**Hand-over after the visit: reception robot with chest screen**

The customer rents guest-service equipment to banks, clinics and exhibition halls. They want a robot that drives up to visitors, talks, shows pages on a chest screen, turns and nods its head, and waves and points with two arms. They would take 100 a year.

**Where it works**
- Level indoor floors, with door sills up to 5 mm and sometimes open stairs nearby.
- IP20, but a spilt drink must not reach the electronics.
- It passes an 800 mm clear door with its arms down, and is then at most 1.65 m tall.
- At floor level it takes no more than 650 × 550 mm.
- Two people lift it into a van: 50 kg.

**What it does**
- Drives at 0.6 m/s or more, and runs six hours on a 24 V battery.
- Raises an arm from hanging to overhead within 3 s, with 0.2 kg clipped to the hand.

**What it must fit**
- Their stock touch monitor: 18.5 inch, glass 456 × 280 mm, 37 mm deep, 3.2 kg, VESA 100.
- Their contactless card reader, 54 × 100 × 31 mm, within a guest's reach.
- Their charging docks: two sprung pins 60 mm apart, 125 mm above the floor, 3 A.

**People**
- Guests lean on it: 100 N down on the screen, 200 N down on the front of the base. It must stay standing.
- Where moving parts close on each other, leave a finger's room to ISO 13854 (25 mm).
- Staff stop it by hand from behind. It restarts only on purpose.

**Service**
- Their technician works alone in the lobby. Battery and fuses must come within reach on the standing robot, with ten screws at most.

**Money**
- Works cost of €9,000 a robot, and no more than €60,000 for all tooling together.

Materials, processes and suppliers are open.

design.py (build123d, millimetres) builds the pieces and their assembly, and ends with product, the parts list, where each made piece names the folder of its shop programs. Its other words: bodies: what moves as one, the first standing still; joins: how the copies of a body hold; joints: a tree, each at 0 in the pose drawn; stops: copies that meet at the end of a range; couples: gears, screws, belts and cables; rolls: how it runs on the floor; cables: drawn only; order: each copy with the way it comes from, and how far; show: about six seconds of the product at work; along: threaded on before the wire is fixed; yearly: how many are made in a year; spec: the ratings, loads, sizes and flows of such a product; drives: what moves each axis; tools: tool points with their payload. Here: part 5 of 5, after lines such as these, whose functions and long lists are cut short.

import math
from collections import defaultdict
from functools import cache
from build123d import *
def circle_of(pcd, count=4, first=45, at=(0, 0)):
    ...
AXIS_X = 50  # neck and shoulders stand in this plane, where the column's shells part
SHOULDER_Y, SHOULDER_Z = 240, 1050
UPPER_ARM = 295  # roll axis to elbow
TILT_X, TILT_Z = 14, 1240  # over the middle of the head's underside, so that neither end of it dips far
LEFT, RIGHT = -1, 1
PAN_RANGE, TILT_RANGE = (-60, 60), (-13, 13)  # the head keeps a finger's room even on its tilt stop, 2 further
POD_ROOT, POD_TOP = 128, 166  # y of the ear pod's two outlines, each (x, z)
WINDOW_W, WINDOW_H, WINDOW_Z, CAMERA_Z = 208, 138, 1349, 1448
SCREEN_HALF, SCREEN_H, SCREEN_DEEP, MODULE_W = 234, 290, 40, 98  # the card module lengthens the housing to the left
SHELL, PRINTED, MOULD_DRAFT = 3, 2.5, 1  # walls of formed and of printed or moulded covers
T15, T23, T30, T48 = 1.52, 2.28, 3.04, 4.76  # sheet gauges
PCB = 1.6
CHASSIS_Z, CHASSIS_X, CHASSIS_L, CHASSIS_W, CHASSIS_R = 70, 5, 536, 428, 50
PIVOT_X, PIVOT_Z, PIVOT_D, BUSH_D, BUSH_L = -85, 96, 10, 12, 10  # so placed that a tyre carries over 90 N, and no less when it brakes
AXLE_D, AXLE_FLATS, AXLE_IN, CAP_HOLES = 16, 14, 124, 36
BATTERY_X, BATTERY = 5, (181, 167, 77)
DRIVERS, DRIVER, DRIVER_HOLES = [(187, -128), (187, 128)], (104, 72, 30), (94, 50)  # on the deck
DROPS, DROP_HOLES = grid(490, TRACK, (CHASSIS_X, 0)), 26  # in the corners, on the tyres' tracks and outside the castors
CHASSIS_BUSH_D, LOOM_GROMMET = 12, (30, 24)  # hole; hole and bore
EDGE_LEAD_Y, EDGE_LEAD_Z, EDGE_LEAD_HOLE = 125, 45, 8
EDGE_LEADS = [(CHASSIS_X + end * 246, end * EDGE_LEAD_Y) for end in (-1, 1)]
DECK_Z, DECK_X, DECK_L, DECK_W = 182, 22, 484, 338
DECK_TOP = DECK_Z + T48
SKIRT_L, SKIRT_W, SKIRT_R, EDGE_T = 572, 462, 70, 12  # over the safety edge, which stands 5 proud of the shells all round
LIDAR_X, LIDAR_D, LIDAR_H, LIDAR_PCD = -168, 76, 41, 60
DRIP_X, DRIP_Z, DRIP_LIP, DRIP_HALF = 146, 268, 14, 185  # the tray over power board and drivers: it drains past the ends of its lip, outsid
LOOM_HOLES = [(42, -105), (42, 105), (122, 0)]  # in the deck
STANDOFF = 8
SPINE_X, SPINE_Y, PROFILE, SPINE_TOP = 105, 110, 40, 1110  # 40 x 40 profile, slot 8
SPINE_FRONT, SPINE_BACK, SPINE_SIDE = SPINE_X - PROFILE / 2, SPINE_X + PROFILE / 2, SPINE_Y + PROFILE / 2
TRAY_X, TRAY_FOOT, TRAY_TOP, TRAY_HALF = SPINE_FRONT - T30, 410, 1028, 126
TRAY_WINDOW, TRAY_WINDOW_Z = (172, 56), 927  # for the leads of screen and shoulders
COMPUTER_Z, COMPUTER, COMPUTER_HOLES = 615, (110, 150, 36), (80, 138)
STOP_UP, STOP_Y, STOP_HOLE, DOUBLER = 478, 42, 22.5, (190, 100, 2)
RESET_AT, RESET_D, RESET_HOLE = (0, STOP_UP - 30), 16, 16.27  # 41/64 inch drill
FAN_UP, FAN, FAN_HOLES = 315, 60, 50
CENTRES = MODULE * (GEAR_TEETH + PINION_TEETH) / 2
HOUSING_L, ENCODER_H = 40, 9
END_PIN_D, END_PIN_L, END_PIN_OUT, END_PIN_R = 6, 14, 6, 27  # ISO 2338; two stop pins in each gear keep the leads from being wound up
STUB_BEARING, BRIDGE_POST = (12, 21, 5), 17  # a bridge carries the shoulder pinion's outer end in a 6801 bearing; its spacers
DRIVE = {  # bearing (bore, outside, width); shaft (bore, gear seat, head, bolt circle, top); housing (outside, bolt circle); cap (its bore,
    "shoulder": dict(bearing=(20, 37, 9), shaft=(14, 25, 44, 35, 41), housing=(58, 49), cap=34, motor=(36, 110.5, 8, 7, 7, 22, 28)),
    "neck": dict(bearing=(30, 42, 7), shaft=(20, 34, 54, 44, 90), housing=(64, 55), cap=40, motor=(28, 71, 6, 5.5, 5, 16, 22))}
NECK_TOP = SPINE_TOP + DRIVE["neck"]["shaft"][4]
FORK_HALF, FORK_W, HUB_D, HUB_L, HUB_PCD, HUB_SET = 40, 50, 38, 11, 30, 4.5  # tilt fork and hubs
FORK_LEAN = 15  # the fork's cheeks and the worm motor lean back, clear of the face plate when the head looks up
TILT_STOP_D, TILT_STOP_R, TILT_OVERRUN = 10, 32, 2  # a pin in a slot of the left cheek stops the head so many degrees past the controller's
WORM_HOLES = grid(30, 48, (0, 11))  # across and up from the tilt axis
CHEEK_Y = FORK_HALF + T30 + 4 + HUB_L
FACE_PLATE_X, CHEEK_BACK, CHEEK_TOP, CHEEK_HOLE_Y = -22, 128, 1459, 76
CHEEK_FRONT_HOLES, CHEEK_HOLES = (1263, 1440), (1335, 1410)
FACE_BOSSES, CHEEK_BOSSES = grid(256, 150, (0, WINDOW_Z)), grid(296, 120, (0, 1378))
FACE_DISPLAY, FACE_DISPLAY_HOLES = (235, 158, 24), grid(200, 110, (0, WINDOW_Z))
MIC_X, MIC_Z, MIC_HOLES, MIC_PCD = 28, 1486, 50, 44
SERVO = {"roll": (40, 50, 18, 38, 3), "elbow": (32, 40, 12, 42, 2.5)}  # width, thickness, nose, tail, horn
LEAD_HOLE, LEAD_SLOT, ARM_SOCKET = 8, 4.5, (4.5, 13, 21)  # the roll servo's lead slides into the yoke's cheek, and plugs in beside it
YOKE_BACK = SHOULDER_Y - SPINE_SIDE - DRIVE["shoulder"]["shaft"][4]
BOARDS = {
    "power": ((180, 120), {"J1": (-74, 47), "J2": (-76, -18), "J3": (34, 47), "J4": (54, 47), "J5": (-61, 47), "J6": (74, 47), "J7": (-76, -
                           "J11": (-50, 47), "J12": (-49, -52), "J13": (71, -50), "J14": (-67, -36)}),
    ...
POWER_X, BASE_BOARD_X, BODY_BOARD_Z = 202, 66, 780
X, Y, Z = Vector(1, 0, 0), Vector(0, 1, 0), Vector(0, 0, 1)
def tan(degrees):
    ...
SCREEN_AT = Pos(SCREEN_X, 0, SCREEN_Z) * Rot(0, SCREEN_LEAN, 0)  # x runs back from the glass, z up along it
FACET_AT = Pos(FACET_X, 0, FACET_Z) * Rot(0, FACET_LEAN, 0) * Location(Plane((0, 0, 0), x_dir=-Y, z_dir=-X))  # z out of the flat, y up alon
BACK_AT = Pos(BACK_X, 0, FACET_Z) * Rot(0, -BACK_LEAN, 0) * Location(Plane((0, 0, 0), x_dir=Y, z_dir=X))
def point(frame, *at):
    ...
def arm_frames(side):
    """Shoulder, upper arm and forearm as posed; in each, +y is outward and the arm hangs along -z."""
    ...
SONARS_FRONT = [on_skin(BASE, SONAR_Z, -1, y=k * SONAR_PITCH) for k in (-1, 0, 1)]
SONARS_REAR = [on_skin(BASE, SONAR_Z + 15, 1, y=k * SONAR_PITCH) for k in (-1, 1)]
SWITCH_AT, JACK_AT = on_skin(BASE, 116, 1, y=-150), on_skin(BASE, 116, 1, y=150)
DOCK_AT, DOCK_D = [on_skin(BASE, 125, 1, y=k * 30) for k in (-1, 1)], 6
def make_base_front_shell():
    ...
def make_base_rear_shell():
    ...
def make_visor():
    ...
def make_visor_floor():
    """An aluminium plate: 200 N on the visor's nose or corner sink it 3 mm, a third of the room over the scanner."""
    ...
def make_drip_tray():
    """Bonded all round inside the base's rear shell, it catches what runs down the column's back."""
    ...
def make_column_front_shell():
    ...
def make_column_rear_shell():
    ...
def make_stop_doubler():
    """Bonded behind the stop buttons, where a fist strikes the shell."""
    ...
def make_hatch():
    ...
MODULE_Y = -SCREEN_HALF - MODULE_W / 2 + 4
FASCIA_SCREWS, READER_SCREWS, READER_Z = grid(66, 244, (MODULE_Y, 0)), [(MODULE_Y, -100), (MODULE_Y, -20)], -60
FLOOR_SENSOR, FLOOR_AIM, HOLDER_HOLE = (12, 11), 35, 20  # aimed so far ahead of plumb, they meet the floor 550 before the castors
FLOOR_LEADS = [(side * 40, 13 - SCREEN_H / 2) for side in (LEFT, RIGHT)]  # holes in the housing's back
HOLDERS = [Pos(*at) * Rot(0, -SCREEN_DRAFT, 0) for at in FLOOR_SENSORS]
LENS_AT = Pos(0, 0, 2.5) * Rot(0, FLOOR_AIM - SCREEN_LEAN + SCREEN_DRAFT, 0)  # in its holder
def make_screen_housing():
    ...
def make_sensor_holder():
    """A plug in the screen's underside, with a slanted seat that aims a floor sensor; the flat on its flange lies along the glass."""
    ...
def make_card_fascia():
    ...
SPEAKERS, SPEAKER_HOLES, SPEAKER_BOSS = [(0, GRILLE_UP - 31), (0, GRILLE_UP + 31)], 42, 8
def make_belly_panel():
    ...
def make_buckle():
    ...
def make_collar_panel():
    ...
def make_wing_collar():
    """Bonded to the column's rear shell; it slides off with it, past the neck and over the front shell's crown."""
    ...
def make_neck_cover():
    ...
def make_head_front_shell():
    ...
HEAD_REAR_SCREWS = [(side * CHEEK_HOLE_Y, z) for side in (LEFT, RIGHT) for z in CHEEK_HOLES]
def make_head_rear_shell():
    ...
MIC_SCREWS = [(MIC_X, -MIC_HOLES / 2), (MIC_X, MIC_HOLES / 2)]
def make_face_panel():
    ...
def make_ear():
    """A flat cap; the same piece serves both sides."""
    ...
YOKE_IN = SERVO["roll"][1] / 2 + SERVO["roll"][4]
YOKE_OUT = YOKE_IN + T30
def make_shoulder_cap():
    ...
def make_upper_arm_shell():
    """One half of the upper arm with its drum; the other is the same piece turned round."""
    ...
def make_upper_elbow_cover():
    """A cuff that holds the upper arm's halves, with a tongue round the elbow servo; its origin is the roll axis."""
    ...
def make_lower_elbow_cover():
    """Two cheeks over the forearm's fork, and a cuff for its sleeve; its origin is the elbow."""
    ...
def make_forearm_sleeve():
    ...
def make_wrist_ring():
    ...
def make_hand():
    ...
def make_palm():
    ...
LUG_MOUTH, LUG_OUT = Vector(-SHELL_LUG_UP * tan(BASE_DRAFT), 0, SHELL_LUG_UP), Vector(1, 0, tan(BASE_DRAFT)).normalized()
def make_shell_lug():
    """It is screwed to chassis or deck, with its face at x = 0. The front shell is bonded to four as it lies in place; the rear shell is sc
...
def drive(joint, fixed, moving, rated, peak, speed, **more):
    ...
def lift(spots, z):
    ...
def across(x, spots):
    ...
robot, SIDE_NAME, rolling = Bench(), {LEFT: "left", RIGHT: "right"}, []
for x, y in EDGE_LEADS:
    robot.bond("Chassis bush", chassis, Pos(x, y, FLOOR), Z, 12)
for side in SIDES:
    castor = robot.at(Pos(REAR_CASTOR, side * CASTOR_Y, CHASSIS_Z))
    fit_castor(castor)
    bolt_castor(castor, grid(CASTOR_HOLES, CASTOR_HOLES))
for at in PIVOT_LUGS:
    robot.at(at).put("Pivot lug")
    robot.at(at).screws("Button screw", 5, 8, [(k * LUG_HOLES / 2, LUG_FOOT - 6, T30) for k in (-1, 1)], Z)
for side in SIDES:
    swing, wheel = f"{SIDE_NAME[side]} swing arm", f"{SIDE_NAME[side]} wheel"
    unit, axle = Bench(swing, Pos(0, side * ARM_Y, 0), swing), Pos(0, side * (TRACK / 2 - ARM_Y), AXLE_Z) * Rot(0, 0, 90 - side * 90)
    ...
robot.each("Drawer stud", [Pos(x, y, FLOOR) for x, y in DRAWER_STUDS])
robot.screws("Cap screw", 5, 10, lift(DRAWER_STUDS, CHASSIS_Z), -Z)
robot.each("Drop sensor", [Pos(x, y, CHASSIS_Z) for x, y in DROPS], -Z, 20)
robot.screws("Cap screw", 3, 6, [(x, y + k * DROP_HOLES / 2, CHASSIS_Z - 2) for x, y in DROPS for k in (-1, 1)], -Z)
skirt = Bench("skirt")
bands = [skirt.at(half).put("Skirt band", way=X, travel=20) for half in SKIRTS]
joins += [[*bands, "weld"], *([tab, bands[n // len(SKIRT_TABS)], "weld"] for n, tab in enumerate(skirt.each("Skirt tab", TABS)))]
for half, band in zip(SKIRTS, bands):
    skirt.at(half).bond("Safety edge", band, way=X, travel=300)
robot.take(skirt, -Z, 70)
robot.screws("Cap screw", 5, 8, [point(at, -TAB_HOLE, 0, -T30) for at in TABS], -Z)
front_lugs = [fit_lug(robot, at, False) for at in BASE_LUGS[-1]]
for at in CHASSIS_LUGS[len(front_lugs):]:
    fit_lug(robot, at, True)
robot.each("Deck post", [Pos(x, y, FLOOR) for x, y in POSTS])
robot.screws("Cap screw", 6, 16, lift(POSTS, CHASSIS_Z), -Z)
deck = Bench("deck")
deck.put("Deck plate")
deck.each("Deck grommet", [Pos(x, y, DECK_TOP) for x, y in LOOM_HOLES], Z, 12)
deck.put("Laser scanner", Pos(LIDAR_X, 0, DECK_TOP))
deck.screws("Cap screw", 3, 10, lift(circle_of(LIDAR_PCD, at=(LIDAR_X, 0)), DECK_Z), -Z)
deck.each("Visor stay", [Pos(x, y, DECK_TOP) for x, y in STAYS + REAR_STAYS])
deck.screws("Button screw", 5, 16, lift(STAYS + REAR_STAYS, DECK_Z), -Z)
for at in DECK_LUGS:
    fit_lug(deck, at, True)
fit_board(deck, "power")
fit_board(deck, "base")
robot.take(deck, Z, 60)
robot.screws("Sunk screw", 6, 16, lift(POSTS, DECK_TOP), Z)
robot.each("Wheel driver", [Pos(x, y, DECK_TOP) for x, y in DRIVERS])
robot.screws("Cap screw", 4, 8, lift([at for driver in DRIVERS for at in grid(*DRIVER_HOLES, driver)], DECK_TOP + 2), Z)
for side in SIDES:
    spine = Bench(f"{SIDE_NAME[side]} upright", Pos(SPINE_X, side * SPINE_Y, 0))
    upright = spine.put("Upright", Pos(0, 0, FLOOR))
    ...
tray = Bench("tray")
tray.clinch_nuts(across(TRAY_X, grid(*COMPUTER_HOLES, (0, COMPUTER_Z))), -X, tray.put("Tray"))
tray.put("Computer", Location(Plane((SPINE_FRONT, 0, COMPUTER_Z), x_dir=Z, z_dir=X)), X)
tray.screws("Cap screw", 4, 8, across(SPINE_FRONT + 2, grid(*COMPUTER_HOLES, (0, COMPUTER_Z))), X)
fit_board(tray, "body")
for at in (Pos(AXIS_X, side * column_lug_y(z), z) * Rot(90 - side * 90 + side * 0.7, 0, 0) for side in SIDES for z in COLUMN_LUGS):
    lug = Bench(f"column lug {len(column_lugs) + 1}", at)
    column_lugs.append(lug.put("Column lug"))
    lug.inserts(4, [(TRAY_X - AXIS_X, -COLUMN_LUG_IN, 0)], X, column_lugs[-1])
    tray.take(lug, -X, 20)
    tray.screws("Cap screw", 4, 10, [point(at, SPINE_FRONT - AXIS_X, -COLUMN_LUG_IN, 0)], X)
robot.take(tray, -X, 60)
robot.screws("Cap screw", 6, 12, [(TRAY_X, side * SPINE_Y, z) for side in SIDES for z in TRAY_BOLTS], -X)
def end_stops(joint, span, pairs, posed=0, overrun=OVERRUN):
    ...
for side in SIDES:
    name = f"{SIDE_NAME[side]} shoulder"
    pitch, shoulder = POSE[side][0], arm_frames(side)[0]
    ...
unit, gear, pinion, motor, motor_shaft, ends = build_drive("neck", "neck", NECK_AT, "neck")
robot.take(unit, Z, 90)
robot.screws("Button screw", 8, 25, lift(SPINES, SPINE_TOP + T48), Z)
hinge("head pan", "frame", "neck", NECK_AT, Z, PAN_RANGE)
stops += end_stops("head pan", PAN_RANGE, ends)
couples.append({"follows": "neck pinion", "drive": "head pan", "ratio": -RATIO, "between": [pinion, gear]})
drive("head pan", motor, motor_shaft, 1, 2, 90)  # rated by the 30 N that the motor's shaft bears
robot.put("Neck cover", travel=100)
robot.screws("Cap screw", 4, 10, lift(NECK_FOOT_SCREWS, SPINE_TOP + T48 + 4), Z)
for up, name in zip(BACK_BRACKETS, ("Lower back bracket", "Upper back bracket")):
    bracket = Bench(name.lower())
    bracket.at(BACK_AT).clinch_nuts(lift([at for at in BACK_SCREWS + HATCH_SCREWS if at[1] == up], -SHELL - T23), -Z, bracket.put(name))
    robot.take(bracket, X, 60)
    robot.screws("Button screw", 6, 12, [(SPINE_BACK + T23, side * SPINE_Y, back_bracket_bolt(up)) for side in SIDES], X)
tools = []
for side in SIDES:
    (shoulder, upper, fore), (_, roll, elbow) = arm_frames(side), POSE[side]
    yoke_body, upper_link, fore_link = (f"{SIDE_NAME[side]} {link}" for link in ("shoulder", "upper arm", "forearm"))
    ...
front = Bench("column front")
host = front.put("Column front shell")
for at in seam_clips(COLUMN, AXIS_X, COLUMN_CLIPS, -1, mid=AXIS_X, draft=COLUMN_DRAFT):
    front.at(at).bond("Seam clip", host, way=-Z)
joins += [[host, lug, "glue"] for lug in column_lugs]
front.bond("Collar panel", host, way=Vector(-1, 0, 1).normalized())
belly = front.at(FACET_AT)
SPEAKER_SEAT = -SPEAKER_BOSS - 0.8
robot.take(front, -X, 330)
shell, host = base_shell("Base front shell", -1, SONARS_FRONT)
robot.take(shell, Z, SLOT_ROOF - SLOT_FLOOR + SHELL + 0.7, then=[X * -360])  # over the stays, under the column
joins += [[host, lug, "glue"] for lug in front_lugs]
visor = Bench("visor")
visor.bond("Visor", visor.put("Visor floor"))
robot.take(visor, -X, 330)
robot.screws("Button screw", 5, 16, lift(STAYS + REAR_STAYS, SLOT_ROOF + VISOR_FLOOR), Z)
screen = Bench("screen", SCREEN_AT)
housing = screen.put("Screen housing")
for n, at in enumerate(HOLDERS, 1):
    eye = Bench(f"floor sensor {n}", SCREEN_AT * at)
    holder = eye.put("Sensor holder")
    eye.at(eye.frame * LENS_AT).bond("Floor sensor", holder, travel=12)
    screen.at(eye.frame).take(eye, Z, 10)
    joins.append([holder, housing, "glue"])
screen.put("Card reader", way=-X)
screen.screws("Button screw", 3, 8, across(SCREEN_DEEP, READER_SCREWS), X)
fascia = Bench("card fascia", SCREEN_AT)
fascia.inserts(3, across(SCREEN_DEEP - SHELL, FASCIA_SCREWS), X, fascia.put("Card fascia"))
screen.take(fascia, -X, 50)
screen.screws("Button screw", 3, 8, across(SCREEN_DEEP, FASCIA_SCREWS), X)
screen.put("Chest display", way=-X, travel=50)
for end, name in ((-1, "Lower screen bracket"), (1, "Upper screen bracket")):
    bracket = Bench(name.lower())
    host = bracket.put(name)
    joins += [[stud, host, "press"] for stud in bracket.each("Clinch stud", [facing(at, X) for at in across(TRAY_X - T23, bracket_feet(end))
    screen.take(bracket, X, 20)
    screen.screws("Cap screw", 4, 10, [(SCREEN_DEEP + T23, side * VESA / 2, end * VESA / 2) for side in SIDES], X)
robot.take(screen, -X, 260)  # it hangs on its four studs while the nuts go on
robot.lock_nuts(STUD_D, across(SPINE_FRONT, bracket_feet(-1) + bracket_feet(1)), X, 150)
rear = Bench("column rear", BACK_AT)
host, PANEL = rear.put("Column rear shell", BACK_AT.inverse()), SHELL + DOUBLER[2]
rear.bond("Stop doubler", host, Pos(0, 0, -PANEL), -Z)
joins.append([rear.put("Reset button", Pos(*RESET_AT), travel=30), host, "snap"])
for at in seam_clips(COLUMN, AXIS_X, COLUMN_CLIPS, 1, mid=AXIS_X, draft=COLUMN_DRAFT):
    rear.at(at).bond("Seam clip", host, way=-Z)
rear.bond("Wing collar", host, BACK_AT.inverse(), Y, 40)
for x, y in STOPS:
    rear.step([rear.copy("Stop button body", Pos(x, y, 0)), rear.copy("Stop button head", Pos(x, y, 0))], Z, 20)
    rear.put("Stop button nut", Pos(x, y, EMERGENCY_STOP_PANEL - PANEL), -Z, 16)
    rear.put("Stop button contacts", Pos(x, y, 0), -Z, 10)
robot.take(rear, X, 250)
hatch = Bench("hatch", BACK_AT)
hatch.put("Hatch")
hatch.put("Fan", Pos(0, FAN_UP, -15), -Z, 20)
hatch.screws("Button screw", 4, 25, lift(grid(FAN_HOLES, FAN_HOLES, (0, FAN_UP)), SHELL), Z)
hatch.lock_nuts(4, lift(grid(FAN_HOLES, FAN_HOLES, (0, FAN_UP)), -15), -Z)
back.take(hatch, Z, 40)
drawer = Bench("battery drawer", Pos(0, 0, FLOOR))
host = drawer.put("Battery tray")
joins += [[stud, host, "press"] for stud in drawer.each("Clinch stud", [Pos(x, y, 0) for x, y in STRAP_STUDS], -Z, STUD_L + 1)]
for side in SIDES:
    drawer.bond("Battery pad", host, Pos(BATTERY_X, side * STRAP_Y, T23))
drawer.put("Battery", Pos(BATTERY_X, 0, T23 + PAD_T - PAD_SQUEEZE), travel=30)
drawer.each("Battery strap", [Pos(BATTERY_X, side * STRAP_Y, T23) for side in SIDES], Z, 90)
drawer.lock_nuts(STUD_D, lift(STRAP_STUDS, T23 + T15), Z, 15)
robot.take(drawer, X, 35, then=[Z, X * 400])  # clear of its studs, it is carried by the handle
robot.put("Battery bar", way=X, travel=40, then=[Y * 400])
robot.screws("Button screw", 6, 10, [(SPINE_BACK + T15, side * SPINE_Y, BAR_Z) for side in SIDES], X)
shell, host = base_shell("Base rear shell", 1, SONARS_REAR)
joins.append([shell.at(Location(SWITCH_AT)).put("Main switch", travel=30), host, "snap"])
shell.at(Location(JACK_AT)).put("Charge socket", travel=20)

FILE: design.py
shell.at(Location(JACK_AT)).put("Socket nut", Pos(0, 0, -SHELL - 4.05), -Z, 12)
for seat in DOCK_AT:
    shell.at(Location(seat)).put("Dock contact", travel=20)
    shell.at(Location(seat)).put("Washer M6", facing((0, 0, -SHELL), -Z), -Z, 14)
    shell.at(Location(seat)).put("Nut M6", facing((0, 0, -SHELL - 1.6), -Z), -Z, 14)
robot.take(shell, X, 250)
for at in BASE_LUGS[1]:  # these four open the fuses, the boards and the battery on the standing robot
    robot.at(at).screws("Button screw", 4, 10, [LUG_MOUTH + LUG_OUT * (SHELL + 0.03)], LUG_OUT)

# 8. Neck fork and head
fork = robot.at(Pos(AXIS_X, 0, 0), "neck")
fork.put("Tilt fork")
fork.screws("Cap screw", 4, 10, lift(circle_of(DRIVE["neck"]["shaft"][3]), NECK_TOP + T30), Z)
cheeks = fork.at(fork.frame * FORK_AT)
pin = cheeks.put("Tilt pin", facing((0, -FORK_OUT, 0), -Y), -Y, 20)
tilt_stop = cheeks.put("Tilt stop", facing((0, -FORK_OUT, TILT_STOP_R), -Y), -Y, 20)
cheeks.screws("Cap screw", 5, 10, [(0, -FORK_HALF, up) for up in (0, TILT_STOP_R)], Y)
worm_at = Location(Plane((0, FORK_HALF, 0), x_dir=Z, z_dir=Y))
motor, motor_shaft = cheeks.step([cheeks.copy("Tilt motor", worm_at), cheeks.copy("Tilt motor shaft", Rot(0, -FORK_LEAN, 0) * worm_at, "head")], -Y, 20)
cheeks.screws("Button screw", 4, 8, [(x, FORK_OUT, z) for x, z in WORM_HOLES], Y)
head = robot.at(HERE, "head")
hub_at = {side: Location(Plane((TILT_X, side * (CHEEK_Y - HUB_L), TILT_Z), x_dir=Z, z_dir=Y * side)) for side in SIDES}
head.put("Tilt hub", hub_at[RIGHT], Y, 20)
head.screws("Set screw", 5, 12, [(TILT_X, CHEEK_Y - HUB_L + HUB_SET, TILT_Z + 15)], Z)
head.put("Tilt bearing seat", hub_at[LEFT], -Y, 30)
_, inner = head.step([head.copy("Tilt bearing outer ring", hub_at[LEFT] * Pos(0, 0, HUB_L - 7)), head.copy("Tilt bearing inner ring", hub_at[LEFT] * Pos(0, 0, HUB_L - 7), "neck")], -Y, 24)
joins.append([inner, pin, "press"])
for side in SIDES:
    cheek = Bench(f"{SIDE_NAME[side]} cheek", HERE, "head")
    cheek.clinch_nuts([(CHEEK_BACK - T23, side * CHEEK_HOLE_Y, z) for z in CHEEK_HOLES], -X, cheek.put(f"{SIDE_NAME[side].title()} head cheek"))
    head.take(cheek, Y * side, 20)
    length, seat = 10, CHEEK_Y + T23
    if side == LEFT:  # the cheek's screws hold the tilt encoder too
        on_cheek = Location(Plane((TILT_X, -seat, TILT_Z), x_dir=Z, z_dir=Y))
        _, ring = head.step([head.copy("Tilt encoder case", on_cheek), head.copy("Tilt encoder ring", on_cheek, "neck")], -Y, 15)
        joins.append([ring, pin, "glue"])
        length, seat = 20, seat + ENCODER_H
    head.screws("Cap screw", 3, length, [(x, side * seat, z) for x, z in circle_of(HUB_PCD, at=(TILT_X, TILT_Z))], Y * side)
face, plate_back = Bench("face", HERE, "head"), FACE_PLATE_X + T30
face_screws = [(side * CHEEK_HOLE_Y, z) for side in SIDES for z in CHEEK_FRONT_HOLES]
face.clinch_nuts(across(FACE_PLATE_X, face_screws), -X, face.put("Face plate"))
face.put("Face display", way=-X, travel=20)
face.put("Camera", way=-X, travel=20)
face.screws("Button screw", 3, 8, across(plate_back, FACE_DISPLAY_HOLES + CAMERA_HOLES), X)
for name, bosses in (("Face panel", FACE_BOSSES), ("Head front shell", CHEEK_BOSSES)):
    cover = Bench(name.lower(), HERE, "head")
    host = cover.put(name)
    cover.inserts(3, across(FACE_PLATE_X, bosses), X, host)
    if name == "Face panel":
        cover.inserts(3, lift(MIC_SCREWS, MIC_Z), -Z, host)
        cover.put("Microphone ring", way=-Z, travel=15)
        cover.screws("Button screw", 3, 6, lift(MIC_SCREWS, MIC_Z - PCB), -Z)
    else:
        front_shell = host
    face.take(cover, -X, 160)
    face.screws("Button screw", 3, 8, across(plate_back, bosses), X)
head.take(face, -X, 120)
head.screws("Cap screw", 4, 8, across(plate_back + T23, face_screws), X)
head.put("Head rear shell", way=X, travel=140)
head.screws("Cap screw", 4, 10, across(CHEEK_BACK + 4, HEAD_REAR_SCREWS), X)
for side in SIDES:
    head.bond("Ear", front_shell, Pos(0, side * (POD_TOP + SHELL / 2), 0), Y * side)
hinge("head tilt", "neck", "head", Pos(TILT_X, 0, TILT_Z), Y, TILT_RANGE)
stops += end_stops("head tilt", TILT_RANGE, [["Left head cheek-1", tilt_stop]] * 2, overrun=TILT_OVERRUN)
drive("head tilt", motor, motor_shaft, 3.5, 7, 40)


# ---------------------------------------------------------------- cables
# Rails
#   24 V, 30 A fuse F1: battery 24 V 20 Ah > power board J1. Charged with 3 A from the socket (J5) or the dock contacts (J11), each behind its own diode.
#   24 V control, 5 A fuse F2, through the main switch on J2: J7 > computer; J14 > body board J13, for its logic, encoders and fan, which so run on through a stop or a charge; the converters.
#   24 V drives, through relays K1 and K2 in series; a 10 A fuse each: J3, J4 > wheel drivers; J6 > body board J1, for its bridges and the arms' servos.
#   12 V, 3 A: step-down U1, J9 > chest display, J13 > face display; the stop circuit.   5 V, 3 A: step-down U2, J10 > base board.
# Stop circuit
#   both stop buttons open two channels (J8): one feeds K1 through the latch K3, which only the reset button (J12) closes again; the other feeds K2
#   the base board's controller can drop each relay (safety edge, drop or floor sensor, lost link), and a cord in the charge socket holds K2 off
#   both coils return through Q4, which the controller cannot hold on: comparators open it when a safety edge is pressed or its lead breaks, a watchdog 33 ms after the controller's last pulse
#   before K1 closes, the base board precharges the drives through Q5 and 10 ohm; a capacitor ends this after about 1 s, K3 and Q4 break it too, and a 0.5 A resettable fuse guards the resistor
#   so the rail behind each relay is dead after every stop; the base board reads both, and won't start with a welded contact
#   K2, when it drops, shorts the drives' rail through 1.5 ohm: every motor then brakes through its bridge's diodes, and a raised arm sinks at about 20 deg/s
#   from 0.7 m/s it stops in 190 mm on a smooth floor. It keeps that speed only while both floor sensors see the floor, 550 ahead of the castors
#   there are no holding brakes: it is for level floors. Within 0.5 m of an obstacle, without sight of the floor, and backward, it creeps at 0.1 m/s, for which the drop sensors suffice
# Motors and their sensors
#   hub motors with Hall sensors and encoders: a wheel driver each, one 6 mm lead through the axle; the drivers listen to base board J3 (RS-485)
#   H-bridges on the body board, each limited to its drive's peak: shoulder pitch J6 and J9, 2.1 A; neck J7, 0.43 A; tilt with its Hall encoder J8, 1.25 A, through the neck shaft
#   absolute encoders: body board J10 (left shoulder), J11 (right shoulder), J12 (neck), J14 (tilt, through the neck shaft)
#   roll and elbow servos: 24 V behind a 3 A resettable fuse, and RS-485, from body board J4 and J5, whose plugs pass the shoulder shaft; the arm plugs into the socket on its yoke
# Sensors and the rest
#   base board: sonars J6 to J10, drop sensors J11 to J14, safety edges J15 and J16 (read with their end resistor), floor sensors J17 and J18, scanner J5, battery gauge J4; J2 is the bus to the computer
#   body board: fan J3, behind 56 ohm, as a full battery gives 29.4 V; J2 is the bus to the computer
#   computer: chest display (whose hub serves the card reader), loudspeakers, and through the neck shaft face display, camera and microphones
#   each RS-485 plug has an SM712 TVS array beside it: base board J2 to J4, body board J2, J4 and J5; the transceivers read an idle pair as high
# Each lead has its own keyed plug, and plugs of different voltage don't fit each other's sockets.
# Leads of 3 mm and more have several cores, but for the battery's. Plugs, and the ties that hold the looms to deck and uprights, aren't drawn
cables, POLES = [], ((-1, "black rubber"), (1, "red rubber"))


def lead(d, *way, finish="black rubber"):
    """A cable along straight runs, its corners rounded to 3.5 d. A body's name among the points holds for those after it."""
    body, spots = "frame", []
    for item in way:
        if isinstance(item, str):
            body = item
        else:
            spots.append((body, Vector(item)))
    runs = [(b[1] - a[1]).normalized() for a, b in zip(spots, spots[1:])]
    through = []
    for (body, at), before, after in zip(spots, runs[:1] + runs, runs + runs[-1:]):
        reach = 3.5 * d * tan(before.get_angle(after) / 2)
        through += [[body, list(at - before * reach), list(before)], [body, list(at + after * reach), list(after)]] if reach > 0.1 else [[body, list(at), list(after)]]
    cables.append({"d": d, "finish": finish, "through": through})


def plug(board, name, rise, aside=0):
    """The way down into a board's plug."""
    u, v = BOARDS[board][1][name]
    return [point(BOARD_AT[board], u + aside, v, PCB + rise), point(BOARD_AT[board], u + aside, v, PCB)]


def behind(seat, *depths):
    return [seat.from_local_coords((0, 0, -depth)) for depth in depths]


def shaft_way(x, y, *levels):
    return [(x, y, z) for z in levels]


# In the base
BOARD_TOP, UNDER_DECK, UNDER_DRIP, WELL_X = DECK_TOP + STANDOFF + PCB, DECK_Z - 13, DRIP_Z - 10, LOOM_HOLES[2][0]
DRIVER_X, DRIVER_Y, DRIVER_TOP = *DRIVERS[1], DECK_TOP + DRIVER[2]
for pole, finish in POLES:  # 4 mm2 each
    low, rise = 135 - 3 * pole, 56 - 3 * pole
    lead(4.5, (BATTERY_X + BATTERY[0] / 2, -8, low), *shaft_way(WELL_X - 1 + 2.5 * pole, -8, low, BOARD_TOP + rise), *plug("power", "J1", rise, 2.5 * pole), finish=finish)
lead(3, (BATTERY_X + BATTERY[0] / 2, 6, 140), *shaft_way(WELL_X, 6, 140, BOARD_TOP + 30), *plug("base", "J4", 30), finish="grey rubber")
lead(4, *behind(SWITCH_AT, 26, 60), (215, -192, 140), (205, -192, BOARD_TOP + 44), *plug("power", "J2", 44), finish="red rubber")
lead(3.5, *behind(JACK_AT, 13, 45), (225, 190, 135), (205, 190, BOARD_TOP + 40), *plug("power", "J5", 40), finish="red rubber")
for (pole, finish), seat in zip(POLES, DOCK_AT):
    lead(2.5, *behind(seat, DOCK_STUD, 36 + 2 * pole), (242 - 2 * pole, -184, 138), (228 - 2 * pole, -184, BOARD_TOP + 50), *plug("power", "J11", 50, 1.5 * pole), finish=finish)
for side, name in zip(SIDES, ("J3", "J4")):
    lead(4, *shaft_way(DRIVER_X - 22, side * (DRIVER_Y - 20), DRIVER_TOP, BOARD_TOP + 48), *plug("power", name, 48), finish="red rubber")
    lead(6, f"{SIDE_NAME[side]} swing arm", (0, side * (AXLE_IN + 6), AXLE_Z), (0, side * 100, AXLE_Z), "frame", (-2, side * 100, 140), *shaft_way(*LOOM_HOLES[side > 0], 140, UNDER_DRIP),
         (78, side * (DRIVER_Y + 20), UNDER_DRIP), *shaft_way(DRIVER_X, side * (DRIVER_Y + 20), UNDER_DRIP, DRIVER_TOP))
lead(3, *plug("base", "J3", 38)[::-1], (135, 70, BOARD_TOP + 38), *shaft_way(DRIVER_X, DRIVER_Y - 20, BOARD_TOP + 38, DRIVER_TOP), finish="grey rubber")
lead(3, *((DRIVER_X + 22, side * (DRIVER_Y - 20), DRIVER_TOP + up) for side, up in ((LEFT, 0), (LEFT, 18), (RIGHT, 18), (RIGHT, 0))), finish="grey rubber")
lead(5, *plug("power", "J10", 62)[::-1], *plug("base", "J1", 62), finish="grey rubber")


def sensor_lead(start, side, seat, name, d=3):
    """From a sensor along the deck's underside, up through one of the seven seats in a loom hole, to the base board."""
    x, y = circle_of(17, 7, 0, LOOM_HOLES[side > 0])[seat]
    lane, rise = side * (134 + 3.5 * seat), 24 + 3 * seat
    ahead = Vector(start[-1]).X < 0
    run = [(-150, lane, UNDER_DECK), (-10, lane, UNDER_DECK)] if ahead else [(180, lane + side * 4, UNDER_DECK + 4), (72, lane + side * 4, UNDER_DECK + 4)]
    lead(d, *start, *run, *shaft_way(x, y, UNDER_DECK, BOARD_TOP + rise), *plug("base", name, rise), finish="grey rubber")


for k, (seat, side, n) in enumerate(zip(SONARS_FRONT, (LEFT, LEFT, RIGHT), (3, 2, 3))):
    sensor_lead([*behind(seat, 13.6, 32), (-215, side * 125, UNDER_DECK - 4 * k)] if k == 1 else behind(seat, 13.6, 32), side, n, f"J{6 + k}")
for side, seat, name in zip(SIDES, SONARS_REAR, ("J9", "J10")):
    sensor_lead(behind(seat, 13.6, 32), side, 0, name)
for k, (x, y) in enumerate(DROPS):
    side = LEFT if y < 0 else RIGHT
    sensor_lead([(x, y, CHASSIS_Z), (x, y, 112), (0.88 * x, side * 160, 150)], side, 4 if x < 0 else 1, f"J{11 + k}")
for end, (x, y), name in zip((-1, 1), EDGE_LEADS, ("J15", "J16")):
    sensor_lead([(CHASSIS_X + end * (SKIRT_L / 2 - EDGE_T), y, EDGE_LEAD_Z), (x, y, EDGE_LEAD_Z), (x, y, 112), (0.9 * x, end * 135, 135)], end, 5 if end < 0 else 6, name, 4)
sensor_lead([(LIDAR_X, 0, DECK_TOP), (LIDAR_X, 0, UNDER_DECK)], RIGHT, 2, "J5")

# Up the spine, between the uprights
COMPUTER_FOOT, COMPUTER_TOP = (COMPUTER_Z + k * (COMPUTER_HOLES[1] / 2 - 6) for k in (-1, 1))


def riser(name, x, y, aside=0):
    """From a plug of the power board, forward under the drip tray, to a lane between the uprights."""
    above, foot = plug("power", name, 50, aside)
    return [foot, above, (DRIP_X - 12, y, above.Z), (x, y, 400)]


lead(5, *riser("J6", 116, -66), (116, -66, 700), *plug("body", "J1", 22), finish="red rubber")
lead(3, *riser("J14", 113, -73), (113, -73, 720), *plug("body", "J13", 24), finish="red rubber")
lead(3.5, *riser("J7", 100, -30), (100, -30, COMPUTER_FOOT), finish="red rubber")
lead(3, *plug("base", "J2", 90)[::-1], (100, -15, 400), (100, -15, COMPUTER_FOOT), finish="grey rubber")
lead(3, (104, -28, COMPUTER_TOP), (104, -28, 700), (116, -28, 720), *plug("body", "J2", 21), finish="grey rubber")
for k in (-1, 1):  # the two channels
    block_y = STOP_Y + k * EMERGENCY_STOP_BLOCK_W / 2
    for side in SIDES:
        lane = side * (83 + 1.5 * k)
        lead(2, *riser("J8", 122, lane, 2.5 * k + 1.25 * side), (122, lane, 855), *(point(BACK_AT, side * block_y, STOP_UP - drop, -39) for drop in (50, 13)), finish="yellow rubber")
    lead(2, *(point(BACK_AT, side * block_y, STOP_UP + up, -39) for side, up in ((LEFT, 13), (LEFT, 34 + 2 * k), (RIGHT, 34 + 2 * k), (RIGHT, 13))), finish="yellow rubber")
for k in (-1, 1):
    lane, depth = -77 + 1.25 * k, 48 + 2 * k
    lead(2, *riser("J12", 122, lane, 1.25 * k), (122, lane, 855), *(point(BACK_AT, RESET_AT[0] + 3 * k, RESET_AT[1], -back) for back in (depth, 24)), finish="yellow rubber")
for pole, finish in POLES:
    lead(1.6, *(point(BACK_AT, 1.25 * pole, FAN_UP - FAN / 2 - drop, -8) for drop in (0, 16)), *plug("body", "J3", 40, 1.25 * pole), finish=finish)
    for (_, up), y in zip(SPEAKERS, (15 - pole, 25 - pole)):
        lead(1.8, (100, y, COMPUTER_FOOT), (100, y, 500), (40, y, 500), *(point(FACET_AT, 3 * pole, up - 22.5, SPEAKER_SEAT - depth) for depth in (50, 19.5)), finish=finish)
lead(3.5, *riser("J9", 116, 84), (116, 84, 880), (116, 20, TRAY_WINDOW_Z), (40, 12, TRAY_WINDOW_Z), *(point(SCREEN_AT, SCREEN_DEEP + out, 8, 0) for out in (30, -SHELL)), finish="red rubber")
lead(5, (106, -45, COMPUTER_TOP), (106, -45, 696), (106, -83, 725), (106, -83, 880), (106, -20, TRAY_WINDOW_Z), (40, -12, TRAY_WINDOW_Z), *(point(SCREEN_AT, SCREEN_DEEP + out, -8, 0) for out in (30, -SHELL)))
for side, holder, (y, z), name in zip(SIDES, HOLDERS, FLOOR_LEADS, ("J17", "J18")):  # under the display, up behind the screen, and down in front of the tray
    barrel = point(holder * LENS_AT, 0, -side * FLOOR_SENSOR[0] / 2, FLOOR_SENSOR[1] - 1.5)
    way = [point(SCREEN_AT, *at) for at in (barrel, (barrel.X, y, z), (SCREEN_DEEP + 13, y, z), (SCREEN_DEEP + 13, y, -55))]
    lead(2.5, *way, (BASE_BOARD_X - 6, 1.5 * y, way[-1].Z), *plug("base", name, 60), finish="grey rubber")
lead(3, *(point(SCREEN_AT, 20, y, READER_Z) for y in (-216, MODULE_Y + 27)))

# Shoulders and arms
for side, motor_plug, encoder_plug, bus_plug in zip(SIDES, ("J6", "J9"), ("J10", "J11"), ("J4", "J5")):
    shoulder, upper, _ = arm_frames(side)
    socket, free = (point(DRIVE_AT[side], CENTRES, -0.2 * SHOULDER_MOTOR_MOTOR, -DRIVE["shoulder"]["motor"][1] - out) for out in (1, 17))
    lead(3, socket, free, (free.X, free.Y, 1008), *shaft_way(30, side * 76, 1008, TRAY_WINDOW_Z - 14), (116, side * 76, TRAY_WINDOW_Z - 14), (116, side * 55, 865), *plug("body", motor_plug, 21))
    encoder_y = side * (SPINE_SIDE + SHAFT_END + 5)
    lead(3, *shaft_way(AXIS_X, encoder_y, SHOULDER_Z - DRIVE["shoulder"]["housing"][0] / 2, TRAY_WINDOW_Z + 10), (119, encoder_y, TRAY_WINDOW_Z + 10), (119, side * 62, 880),
         *plug("body", encoder_plug, 24), finish="grey rubber")
    lead(3, *plug("body", bus_plug, 25)[::-1], (120, side * 76, 775), (104, side * 74, 880), (104, side * 72, 1036), (AXIS_X + 14, side * 50, 1036), (AXIS_X, side * 58, SHOULDER_Z), (AXIS_X, side * 82, SHOULDER_Z),
         f"{SIDE_NAME[side]} shoulder", *(point(shoulder, x, y, 0) for x, y in ((0, -YOKE_BACK), (0, YOKE_LOOM), (YOKE_OUT + 2 - ARM_SOCKET[2], YOKE_LOOM))))
    lead(3, f"{SIDE_NAME[side]} shoulder", *(point(shoulder, x, y, 0) for x, y in ((YOKE_OUT + 2, YOKE_LOOM), (YOKE_OUT + 13, YOKE_LOOM), (YOKE_OUT + 13, 0), (YOKE_IN, 0))))
    lead(3, f"{SIDE_NAME[side]} upper arm", point(upper, 0, 0, -SERVO["roll"][3]), point(upper, 0, 0, SERVO["elbow"][3] - UPPER_ARM))

# Neck and head
NECK_IN, OVER_TRAY = SPINE_TOP + SHAFT_END, TRAY_TOP + 6
lead(3, *shaft_way(AXIS_X + CENTRES + 0.33 * NECK_MOTOR_MOTOR, 0, SPINE_TOP - DRIVE["neck"]["motor"][1] - 6, 930), (114, -28, 860), *plug("body", "J7", 20))
lead(3, *((AXIS_X, DRIVE["neck"]["housing"][0] / 2 + out, NECK_IN + 5) for out in (0, 12)), (98, 60, NECK_IN + 5), (98, 62, 900), (114, 76, 850), *plug("body", "J12", 20), finish="grey rubber")


def through_neck(seat, x, y):
    """Up a lane, over the tray and through one of the six seats in the neck shaft."""
    a, b = circle_of(11, 6, 0, (AXIS_X, 0))[seat]
    return [(x, y, 880), (x, y / 2, OVER_TRAY), (a, b, OVER_TRAY), (a, b, NECK_IN + 4), "neck", (a, b, NECK_TOP), (a, b, NECK_TOP + 10), (a, b - 10, TILT_Z)]


lead(3, *plug("body", "J8", 22)[::-1], *through_neck(1, 108, 30), *(point(Pos(AXIS_X, 0, 0) * FORK_AT, 0, y, up) for y, up in ((-6, 120), (FORK_HALF - 16.5, 120), (FORK_HALF - 16.5, 96))))
lead(3, *plug("body", "J14", 20)[::-1], *through_neck(5, 112, 48), "head", (AXIS_X - 2, -20, 1326),
     *((x, -CHEEK_Y - T23 - 5, z) for x, z in ((TILT_X + 10, 1326), (TILT_X, TILT_Z + 50), (TILT_X, TILT_Z + HUB_D / 2))), finish="grey rubber")
lead(3, *riser("J13", 108, 84), *through_neck(0, 108, 84), "head", (AXIS_X + 5, -10, 1320), (0, 15, 1320), (FACE_PLATE_X, 15, 1320), finish="red rubber")
for d, seat, x, y, end in ((4, 2, 100, 82, [(AXIS_X - 4, -8, 1305), (0, -8, 1305), (FACE_PLATE_X, -8, 1305)]),
                           (3, 3, 97, -81, [(AXIS_X - 4, -14, 1400), (5, 0, CAMERA_Z), (FACE_PLATE_X, 0, CAMERA_Z)]),
                           (3, 4, 92, -86, [(AXIS_X + 2, -16, 1400), (MIC_X, 0, 1460), (MIC_X, 0, MIC_Z - PCB)])):
    lead(d, *shaft_way(x + 4, y / 2, COMPUTER_TOP, 695), (x, y, 725), *through_neck(seat, x, y), "head", *end)


def copies(name, piece):
    return [at * piece for at in places[name]]


if __name__ == "__main__":
    assembly = Compound(children=[
        *copies("Chassis plate", make_chassis_plate()),  # Chassis plate
        *copies("Pivot lug", make_pivot_lug()),  # Pivot lug
        *copies("Swing arm", make_swing_arm()),  # Swing arm
        *copies("Axle cap", make_axle_cap()),  # Axle cap
        *copies("Pivot pin", make_pivot_pin()),  # Pivot pin
        *copies("Castor pad", make_castor_pad()),  # Castor pad
        *copies("Drawer stud", make_drawer_stud()),  # Drawer stud
        *copies("Battery tray", make_battery_tray()),  # Battery tray
        *copies("Battery pad", make_battery_pad()),  # Battery pad
        *copies("Skirt band", make_skirt_band()),  # Skirt band
        *copies("Skirt tab", make_skirt_tab()),  # Skirt tab
        *copies("Deck post", make_deck_post()),  # Deck post
        *copies("Deck plate", make_deck_plate()),  # Deck plate
        *copies("Visor stay", make_visor_stay()),  # Visor stay
        *copies("Power board", make_power_board()),  # Power board
        *copies("Base board", make_base_board()),  # Base board
        *copies("Battery strap", make_battery_strap()),  # Battery strap
        *copies("Battery bar", make_battery_bar()),  # Battery bar
        *copies("Upright", make_upright()),  # Upright
        *copies("Deck angle", make_deck_angle()),  # Deck angle
        *copies("Tray", make_tray()),  # Tray
        *copies("Body board", make_body_board()),  # Body board

        *copies("Lower screen bracket", make_lower_screen_bracket()),  # Lower screen bracket
        *copies("Upper screen bracket", make_upper_screen_bracket()),  # Upper screen bracket
        *copies("Shoulder plate", make_shoulder_plate()),  # Shoulder plate
        *copies("Shoulder housing", make_shoulder_housing()),  # Shoulder housing
        *copies("Shoulder pinion", make_shoulder_pinion()),  # Shoulder pinion
        *copies("Shoulder shaft", make_shoulder_shaft()),  # Shoulder shaft
        *copies("Shoulder gear", make_shoulder_gear()),  # Shoulder gear
        *copies("Shoulder spacer", make_shoulder_spacer()),  # Shoulder spacer
        *copies("Shoulder sleeve", make_shoulder_sleeve()),  # Shoulder sleeve
        *copies("Shoulder bearing cap", make_shoulder_bearing_cap()),  # Shoulder bearing cap
        *copies("Pinion bridge", make_pinion_bridge()),  # Pinion bridge
        *copies("Shoulder yoke", make_shoulder_yoke()),  # Shoulder yoke
        *copies("Neck plate", make_neck_plate()),  # Neck plate
        *copies("Neck housing", make_neck_housing()),  # Neck housing
        *copies("Neck pinion", make_neck_pinion()),  # Neck pinion
        *copies("Neck shaft", make_neck_shaft()),  # Neck shaft
        *copies("Neck gear", make_neck_gear()),  # Neck gear
        *copies("Neck spacer", make_neck_spacer()),  # Neck spacer
        *copies("Neck sleeve", make_neck_sleeve()),  # Neck sleeve
        *copies("Neck bearing cap", make_neck_bearing_cap()),  # Neck bearing cap
        *copies("Neck cover", make_neck_cover()),  # Neck cover
        *copies("Lower back bracket", make_lower_back_bracket()),  # Lower back bracket
        *copies("Upper back bracket", make_upper_back_bracket()),  # Upper back bracket
        *copies("Arm core", make_arm_core()),  # Arm core
        *copies("Arm tube", make_arm_tube()),  # Arm tube
        *copies("Upper arm shell", make_upper_arm_shell()),  # Upper arm shell
        *copies("Upper elbow cover", make_upper_elbow_cover()),  # Upper elbow cover
        *copies("Elbow fork", make_elbow_fork()),  # Elbow fork
        *copies("Forearm rod", make_forearm_rod()),  # Forearm rod
        *copies("Lower elbow cover", make_lower_elbow_cover()),  # Lower elbow cover
        *copies("Forearm sleeve", make_forearm_sleeve()),  # Forearm sleeve
        *copies("Wrist ring", make_wrist_ring()),  # Wrist ring
        *copies("Hand", make_hand()),  # Hand
        *copies("Palm", make_palm()),  # Palm
        *copies("Shoulder cap", make_shoulder_cap()),  # Shoulder cap
        *copies("Column front shell", make_column_front_shell()),  # Column front shell
        *copies("Column lug", make_column_lug()),  # Column lug
        *copies("Collar panel", make_collar_panel()),  # Collar panel
        *copies("Belly panel", make_belly_panel()),  # Belly panel
        *copies("Buckle", make_buckle()),  # Buckle
        *copies("Base front shell", make_base_front_shell()),  # Base front shell
        *copies("Shell lug", make_shell_lug()),  # Shell lug
        *copies("Seam clip", make_seam_clip()),  # Seam clip
        *copies("Visor floor", make_visor_floor()),  # Visor floor
        *copies("Visor", make_visor()),  # Visor
        *copies("Screen housing", make_screen_housing()),  # Screen housing
        *copies("Sensor holder", make_sensor_holder()),  # Sensor holder
        *copies("Card fascia", make_card_fascia()),  # Card fascia
        *copies("Column rear shell", make_column_rear_shell()),  # Column rear shell
        *copies("Stop doubler", make_stop_doubler()),  # Stop doubler
        *copies("Wing collar", make_wing_collar()),  # Wing collar
        *copies("Hatch", make_hatch()),  # Hatch
        *copies("Base rear shell", make_base_rear_shell()),  # Base rear shell
        *copies("Drip tray", make_drip_tray()),  # Drip tray
        *copies("Dock contact", make_dock_contact()),  # Dock contact
        *copies("Tilt fork", make_tilt_fork()),  # Tilt fork
        *copies("Tilt pin", make_tilt_pin()),  # Tilt pin
        *copies("Tilt stop", make_tilt_stop()),  # Tilt stop
        *copies("Tilt hub", make_tilt_hub()),  # Tilt hub
        *copies("Tilt bearing seat", make_tilt_bearing_seat()),  # Tilt bearing seat
        *copies("Left head cheek", make_left_head_cheek()),  # Left head cheek
        *copies("Right head cheek", make_right_head_cheek()),  # Right head cheek
        *copies("Face plate", make_face_plate()),  # Face plate
        *copies("Face panel", make_face_panel()),  # Face panel
        *copies("Head front shell", make_head_front_shell()),  # Head front shell
        *copies("Head rear shell", make_head_rear_shell()),  # Head rear shell
        *copies("Ear", make_ear()),  # Ear
        *copies("Chassis bush", make_lead_bush(CHASSIS_BUSH_D, 9, T48)),  # Chassis bush
        *copies("Castor plate", make_swivel_plate()),  # Castor plate
        *copies("Castor fork", make_swivel_fork()),  # Castor fork
        *copies("Castor wheel", make_swivel_wheel()),  # Castor wheel
        *copies("Pivot bush", make_bush(PIVOT_D, BUSH_D, BUSH_L, 18)),  # Pivot bush
        *copies("Hub motor stator", make_hub_motor_stator()),  # Hub motor stator
        *copies("Hub motor rotor", make_hub_motor_rotor()),  # Hub motor rotor
        *copies("Tyre", make_tyre()),  # Tyre
        *copies("Circlip 10", make_circlip(10)),  # Circlip 10
        *copies("Wheel driver", make_wheel_driver()),  # Wheel driver
        *copies("Drop sensor", make_drop_sensor()),  # Drop sensor
        *copies("Floor sensor", make_floor_sensor()),  # Floor sensor
        *copies("Safety edge", make_safety_edge()),  # Safety edge
        *copies("Deck grommet", make_grommet(*LOOM_GROMMET, T48)),  # Deck grommet
        *copies("Laser scanner", make_scanner()),  # Laser scanner
        *copies("Standoff", make_standoff()),  # Standoff
        *copies("Battery", make_battery()),  # Battery
        *copies("Slot nut", make_slot_nut()),  # Slot nut
        *copies("Clinch nut", make_clinch_nut()),  # Clinch nut
        *copies("Clinch stud", make_clinch_stud()),  # Clinch stud
        *copies("Dowel", make_dowel()),  # Dowel
        *copies("Stop pin", make_dowel(END_PIN_D, END_PIN_L)),  # Stop pin
        *copies("Computer", make_computer()),  # Computer
        *copies("Shoulder gearbox", make_shoulder_motor_gearbox()),  # Shoulder gearbox
        *copies("Shoulder motor", make_shoulder_motor_motor()),  # Shoulder motor
        *copies("Shoulder motor shaft", make_shoulder_motor_shaft()),  # Shoulder motor shaft
        *copies("Shoulder bearing inner ring", make_inner_ring(*DRIVE["shoulder"]["bearing"])),  # Shoulder bearing inner ring
        *copies("Shoulder bearing outer ring", make_outer_ring(*DRIVE["shoulder"]["bearing"])),  # Shoulder bearing outer ring
        *copies("Circlip 20", make_circlip(20)),  # Circlip 20
        *copies("Shoulder encoder case", make_encoder_case("shoulder")),  # Shoulder encoder case
        *copies("Shoulder encoder ring", make_encoder_ring("shoulder")),  # Shoulder encoder ring
        *copies("Pinion bearing inner ring", make_inner_ring(*STUB_BEARING)),  # Pinion bearing inner ring
        *copies("Pinion bearing outer ring", make_outer_ring(*STUB_BEARING)),  # Pinion bearing outer ring
        *copies("Bridge spacer", make_tube(4.3, 8, 0, BRIDGE_POST)),  # Bridge spacer
        *copies("Arm socket", make_arm_socket()),  # Arm socket
        *copies("Neck gearbox", make_neck_motor_gearbox()),  # Neck gearbox
        *copies("Neck motor", make_neck_motor_motor()),  # Neck motor
        *copies("Neck motor shaft", make_neck_motor_shaft()),  # Neck motor shaft
        *copies("Neck bearing inner ring", make_inner_ring(*DRIVE["neck"]["bearing"])),  # Neck bearing inner ring
        *copies("Neck bearing outer ring", make_outer_ring(*DRIVE["neck"]["bearing"])),  # Neck bearing outer ring
        *copies("Circlip 30", make_circlip(30)),  # Circlip 30
        *copies("Neck encoder case", make_encoder_case("neck")),  # Neck encoder case
        *copies("Neck encoder ring", make_encoder_ring("neck")),  # Neck encoder ring
        *copies("Roll servo", make_servo_case("roll")),  # Roll servo
        *copies("Roll servo horn", make_servo_horn("roll")),  # Roll servo horn
        *copies("Elbow servo", make_servo_case("elbow")),  # Elbow servo
        *copies("Elbow servo horn", make_servo_horn("elbow")),  # Elbow servo horn
        *copies("Speaker frame", make_speaker_frame_frame()),  # Speaker frame
        *copies("Speaker magnet", make_speaker_frame_magnet()),  # Speaker magnet
        *copies("Speaker cone", make_speaker_frame_cone()),  # Speaker cone
        *copies("Speaker terminals", make_speaker_frame_terminals()),  # Speaker terminals
        *copies("Sonar", make_sonar()),  # Sonar
        *copies("Card reader", make_card_reader()),  # Card reader
        *copies("Chest display", make_chest_display()),  # Chest display
        *copies("Stop button body", make_emergency_stop_body()),  # Stop button body
        *copies("Stop button head", make_emergency_stop_head()),  # Stop button head
        *copies("Stop button nut", make_emergency_stop_nut()),  # Stop button nut
        *copies("Stop button contacts", make_emergency_stop_contacts()),  # Stop button contacts
        *copies("Fan", make_fan()),  # Fan
        *copies("Main switch", make_main_switch()),  # Main switch
        *copies("Reset button", make_reset_button()),  # Reset button
        *copies("Charge socket", make_charge_socket()),  # Charge socket
        *copies("Socket nut", make_nut(8, 13, 4)),  # Socket nut
        *copies("Tilt motor", make_worm_motor()),  # Tilt motor
        *copies("Tilt motor shaft", make_worm_shaft()),  # Tilt motor shaft
        *copies("Tilt bearing outer ring", make_tube(13.1, 22, 0, 7)),  # Tilt bearing outer ring
        *copies("Tilt bearing inner ring", make_tube(8, 12.5, 0, 7)),  # Tilt bearing inner ring
        *copies("Tilt encoder case", make_encoder_case("tilt")),  # Tilt encoder case
        *copies("Tilt encoder ring", make_encoder_ring("tilt")),  # Tilt encoder ring
        *copies("Face display", make_face_display()),  # Face display
        *copies("Camera", make_camera()),  # Camera
        *copies("Microphone ring", make_microphones()),  # Microphone ring
        *copies("Button screw M3x6", make_screw("ISO7380", 3, 6)),  # Button screw M3x6
        *copies("Button screw M3x8", make_screw("ISO7380", 3, 8)),  # Button screw M3x8
        *copies("Button screw M4x10", make_screw("ISO7380", 4, 10)),  # Button screw M4x10
        *copies("Button screw M4x12", make_screw("ISO7380", 4, 12)),  # Button screw M4x12
        *copies("Button screw M4x25", make_screw("ISO7380", 4, 25)),  # Button screw M4x25
        *copies("Button screw M4x30", make_screw("ISO7380", 4, 30)),  # Button screw M4x30
        *copies("Button screw M4x8", make_screw("ISO7380", 4, 8)),  # Button screw M4x8
        *copies("Button screw M5x16", make_screw("ISO7380", 5, 16)),  # Button screw M5x16
        *copies("Button screw M5x8", make_screw("ISO7380", 5, 8)),  # Button screw M5x8
        *copies("Button screw M6x10", make_screw("ISO7380", 6, 10)),  # Button screw M6x10
        *copies("Button screw M6x12", make_screw("ISO7380", 6, 12)),  # Button screw M6x12
        *copies("Button screw M6x14", make_screw("ISO7380", 6, 14)),  # Button screw M6x14
        *copies("Button screw M6x16", make_screw("ISO7380", 6, 16)),  # Button screw M6x16
        *copies("Button screw M8x25", make_screw("ISO7380", 8, 25)),  # Button screw M8x25
        *copies("Cap screw M3x10", make_screw("ISO4762", 3, 10)),  # Cap screw M3x10
        *copies("Cap screw M3x16", make_screw("ISO4762", 3, 16)),  # Cap screw M3x16
        *copies("Cap screw M3x20", make_screw("ISO4762", 3, 20)),  # Cap screw M3x20
        *copies("Cap screw M3x6", make_screw("ISO4762", 3, 6)),  # Cap screw M3x6
        *copies("Cap screw M3x8", make_screw("ISO4762", 3, 8)),  # Cap screw M3x8
        *copies("Cap screw M4x10", make_screw("ISO4762", 4, 10)),  # Cap screw M4x10
        *copies("Cap screw M4x12", make_screw("ISO4762", 4, 12)),  # Cap screw M4x12
        *copies("Cap screw M4x16", make_screw("ISO4762", 4, 16)),  # Cap screw M4x16
        *copies("Cap screw M4x8", make_screw("ISO4762", 4, 8)),  # Cap screw M4x8
        *copies("Cap screw M5x10", make_screw("ISO4762", 5, 10)),  # Cap screw M5x10
        *copies("Cap screw M5x8", make_screw("ISO4762", 5, 8)),  # Cap screw M5x8
        *copies("Cap screw M6x12", make_screw("ISO4762", 6, 12)),  # Cap screw M6x12
        *copies("Cap screw M6x16", make_screw("ISO4762", 6, 16)),  # Cap screw M6x16
        *copies("Cap screw M6x20", make_screw("ISO4762", 6, 20)),  # Cap screw M6x20
        *copies("Cap screw M8x25", make_screw("ISO4762", 8, 25)),  # Cap screw M8x25
        *copies("Insert M3", make_tube(3, 4, -5, 0)),  # Insert M3
        *copies("Insert M4", make_tube(4, 5, -6, 0)),  # Insert M4
        *copies("Lock nut M4", make_lock_nut(4)),  # Lock nut M4
        *copies("Lock nut M5", make_lock_nut(5)),  # Lock nut M5
        *copies("Lock nut M6", make_lock_nut(6)),  # Lock nut M6
        *copies("Nut M6", make_nut(6)),  # Nut M6
        *copies("Set screw M3x6", make_screw("ISO4026", 3, 6)),  # Set screw M3x6
        *copies("Set screw M5x12", make_screw("ISO4026", 5, 12)),  # Set screw M5x12
        *copies("Sunk screw M3x10", make_screw("ISO10642", 3, 10)),  # Sunk screw M3x10
        *copies("Sunk screw M3x8", make_screw("ISO10642", 3, 8)),  # Sunk screw M3x8
        *copies("Sunk screw M4x12", make_screw("ISO10642", 4, 12)),  # Sunk screw M4x12
        *copies("Sunk screw M4x16", make_screw("ISO10642", 4, 16)),  # Sunk screw M4x16
        *copies("Sunk screw M6x16", make_screw("ISO10642", 6, 16)),  # Sunk screw M6x16
        *copies("Washer M6", make_tube(6.4, 12, 0, 1.6)),  # Washer M6
    ])

product = {
    "name": "Reception robot with chest screen",
    "yearly": 100,
    "pieces": {name: entry for name, entry in pieces.items() if places[name]},
    "bodies": bodies,
    "joins": joins,
    "joints": joints,
    "stops": stops,
    "couples": couples,
    "drives": drives,
    "tools": tools,
    "rolls": {"along": [-1, 0, 0], "wheels": rolling},
    "cables": cables,
    "order": order,
    "show": [
        {"move": {"roll": 400, "head pan": -30, "left shoulder roll": 55}, "seconds": 1.2},
        {"move": {"right shoulder roll": 25, "right elbow": -25, "left shoulder pitch": 40, "head pan": 0}, "seconds": 0.8},
        {"move": {"right shoulder roll": 5, "right elbow": 20, "left shoulder pitch": 80, "left elbow": 45, "head tilt": -12}, "seconds": 0.8},
        {"move": {"right shoulder pitch": -60, "right shoulder roll": 15, "head tilt": 0}, "seconds": 1},
        {"move": {"head pan": 45}, "seconds": 0.7},
        {"move": {"right shoulder pitch": 0, "right elbow": 0, "left shoulder pitch": 0, "left elbow": 0, "head pan": 0, "head tilt": 0}, "seconds": 1.4},
        {"move": {"roll": 0, "right shoulder roll": 0, "left shoulder roll": 0}, "seconds": 1.2}],
    "spec": {"grams": 50000,
             "volts": 24, "run_hours": 6, "ip": 20,
             "loads": [{"on": "Chest display-1", "newtons": 100, "way": [0, 0, -1]}, {"on": "Visor-1", "newtons": 200, "way": [0, 0, -1]}]},  # a guest leans on them
}
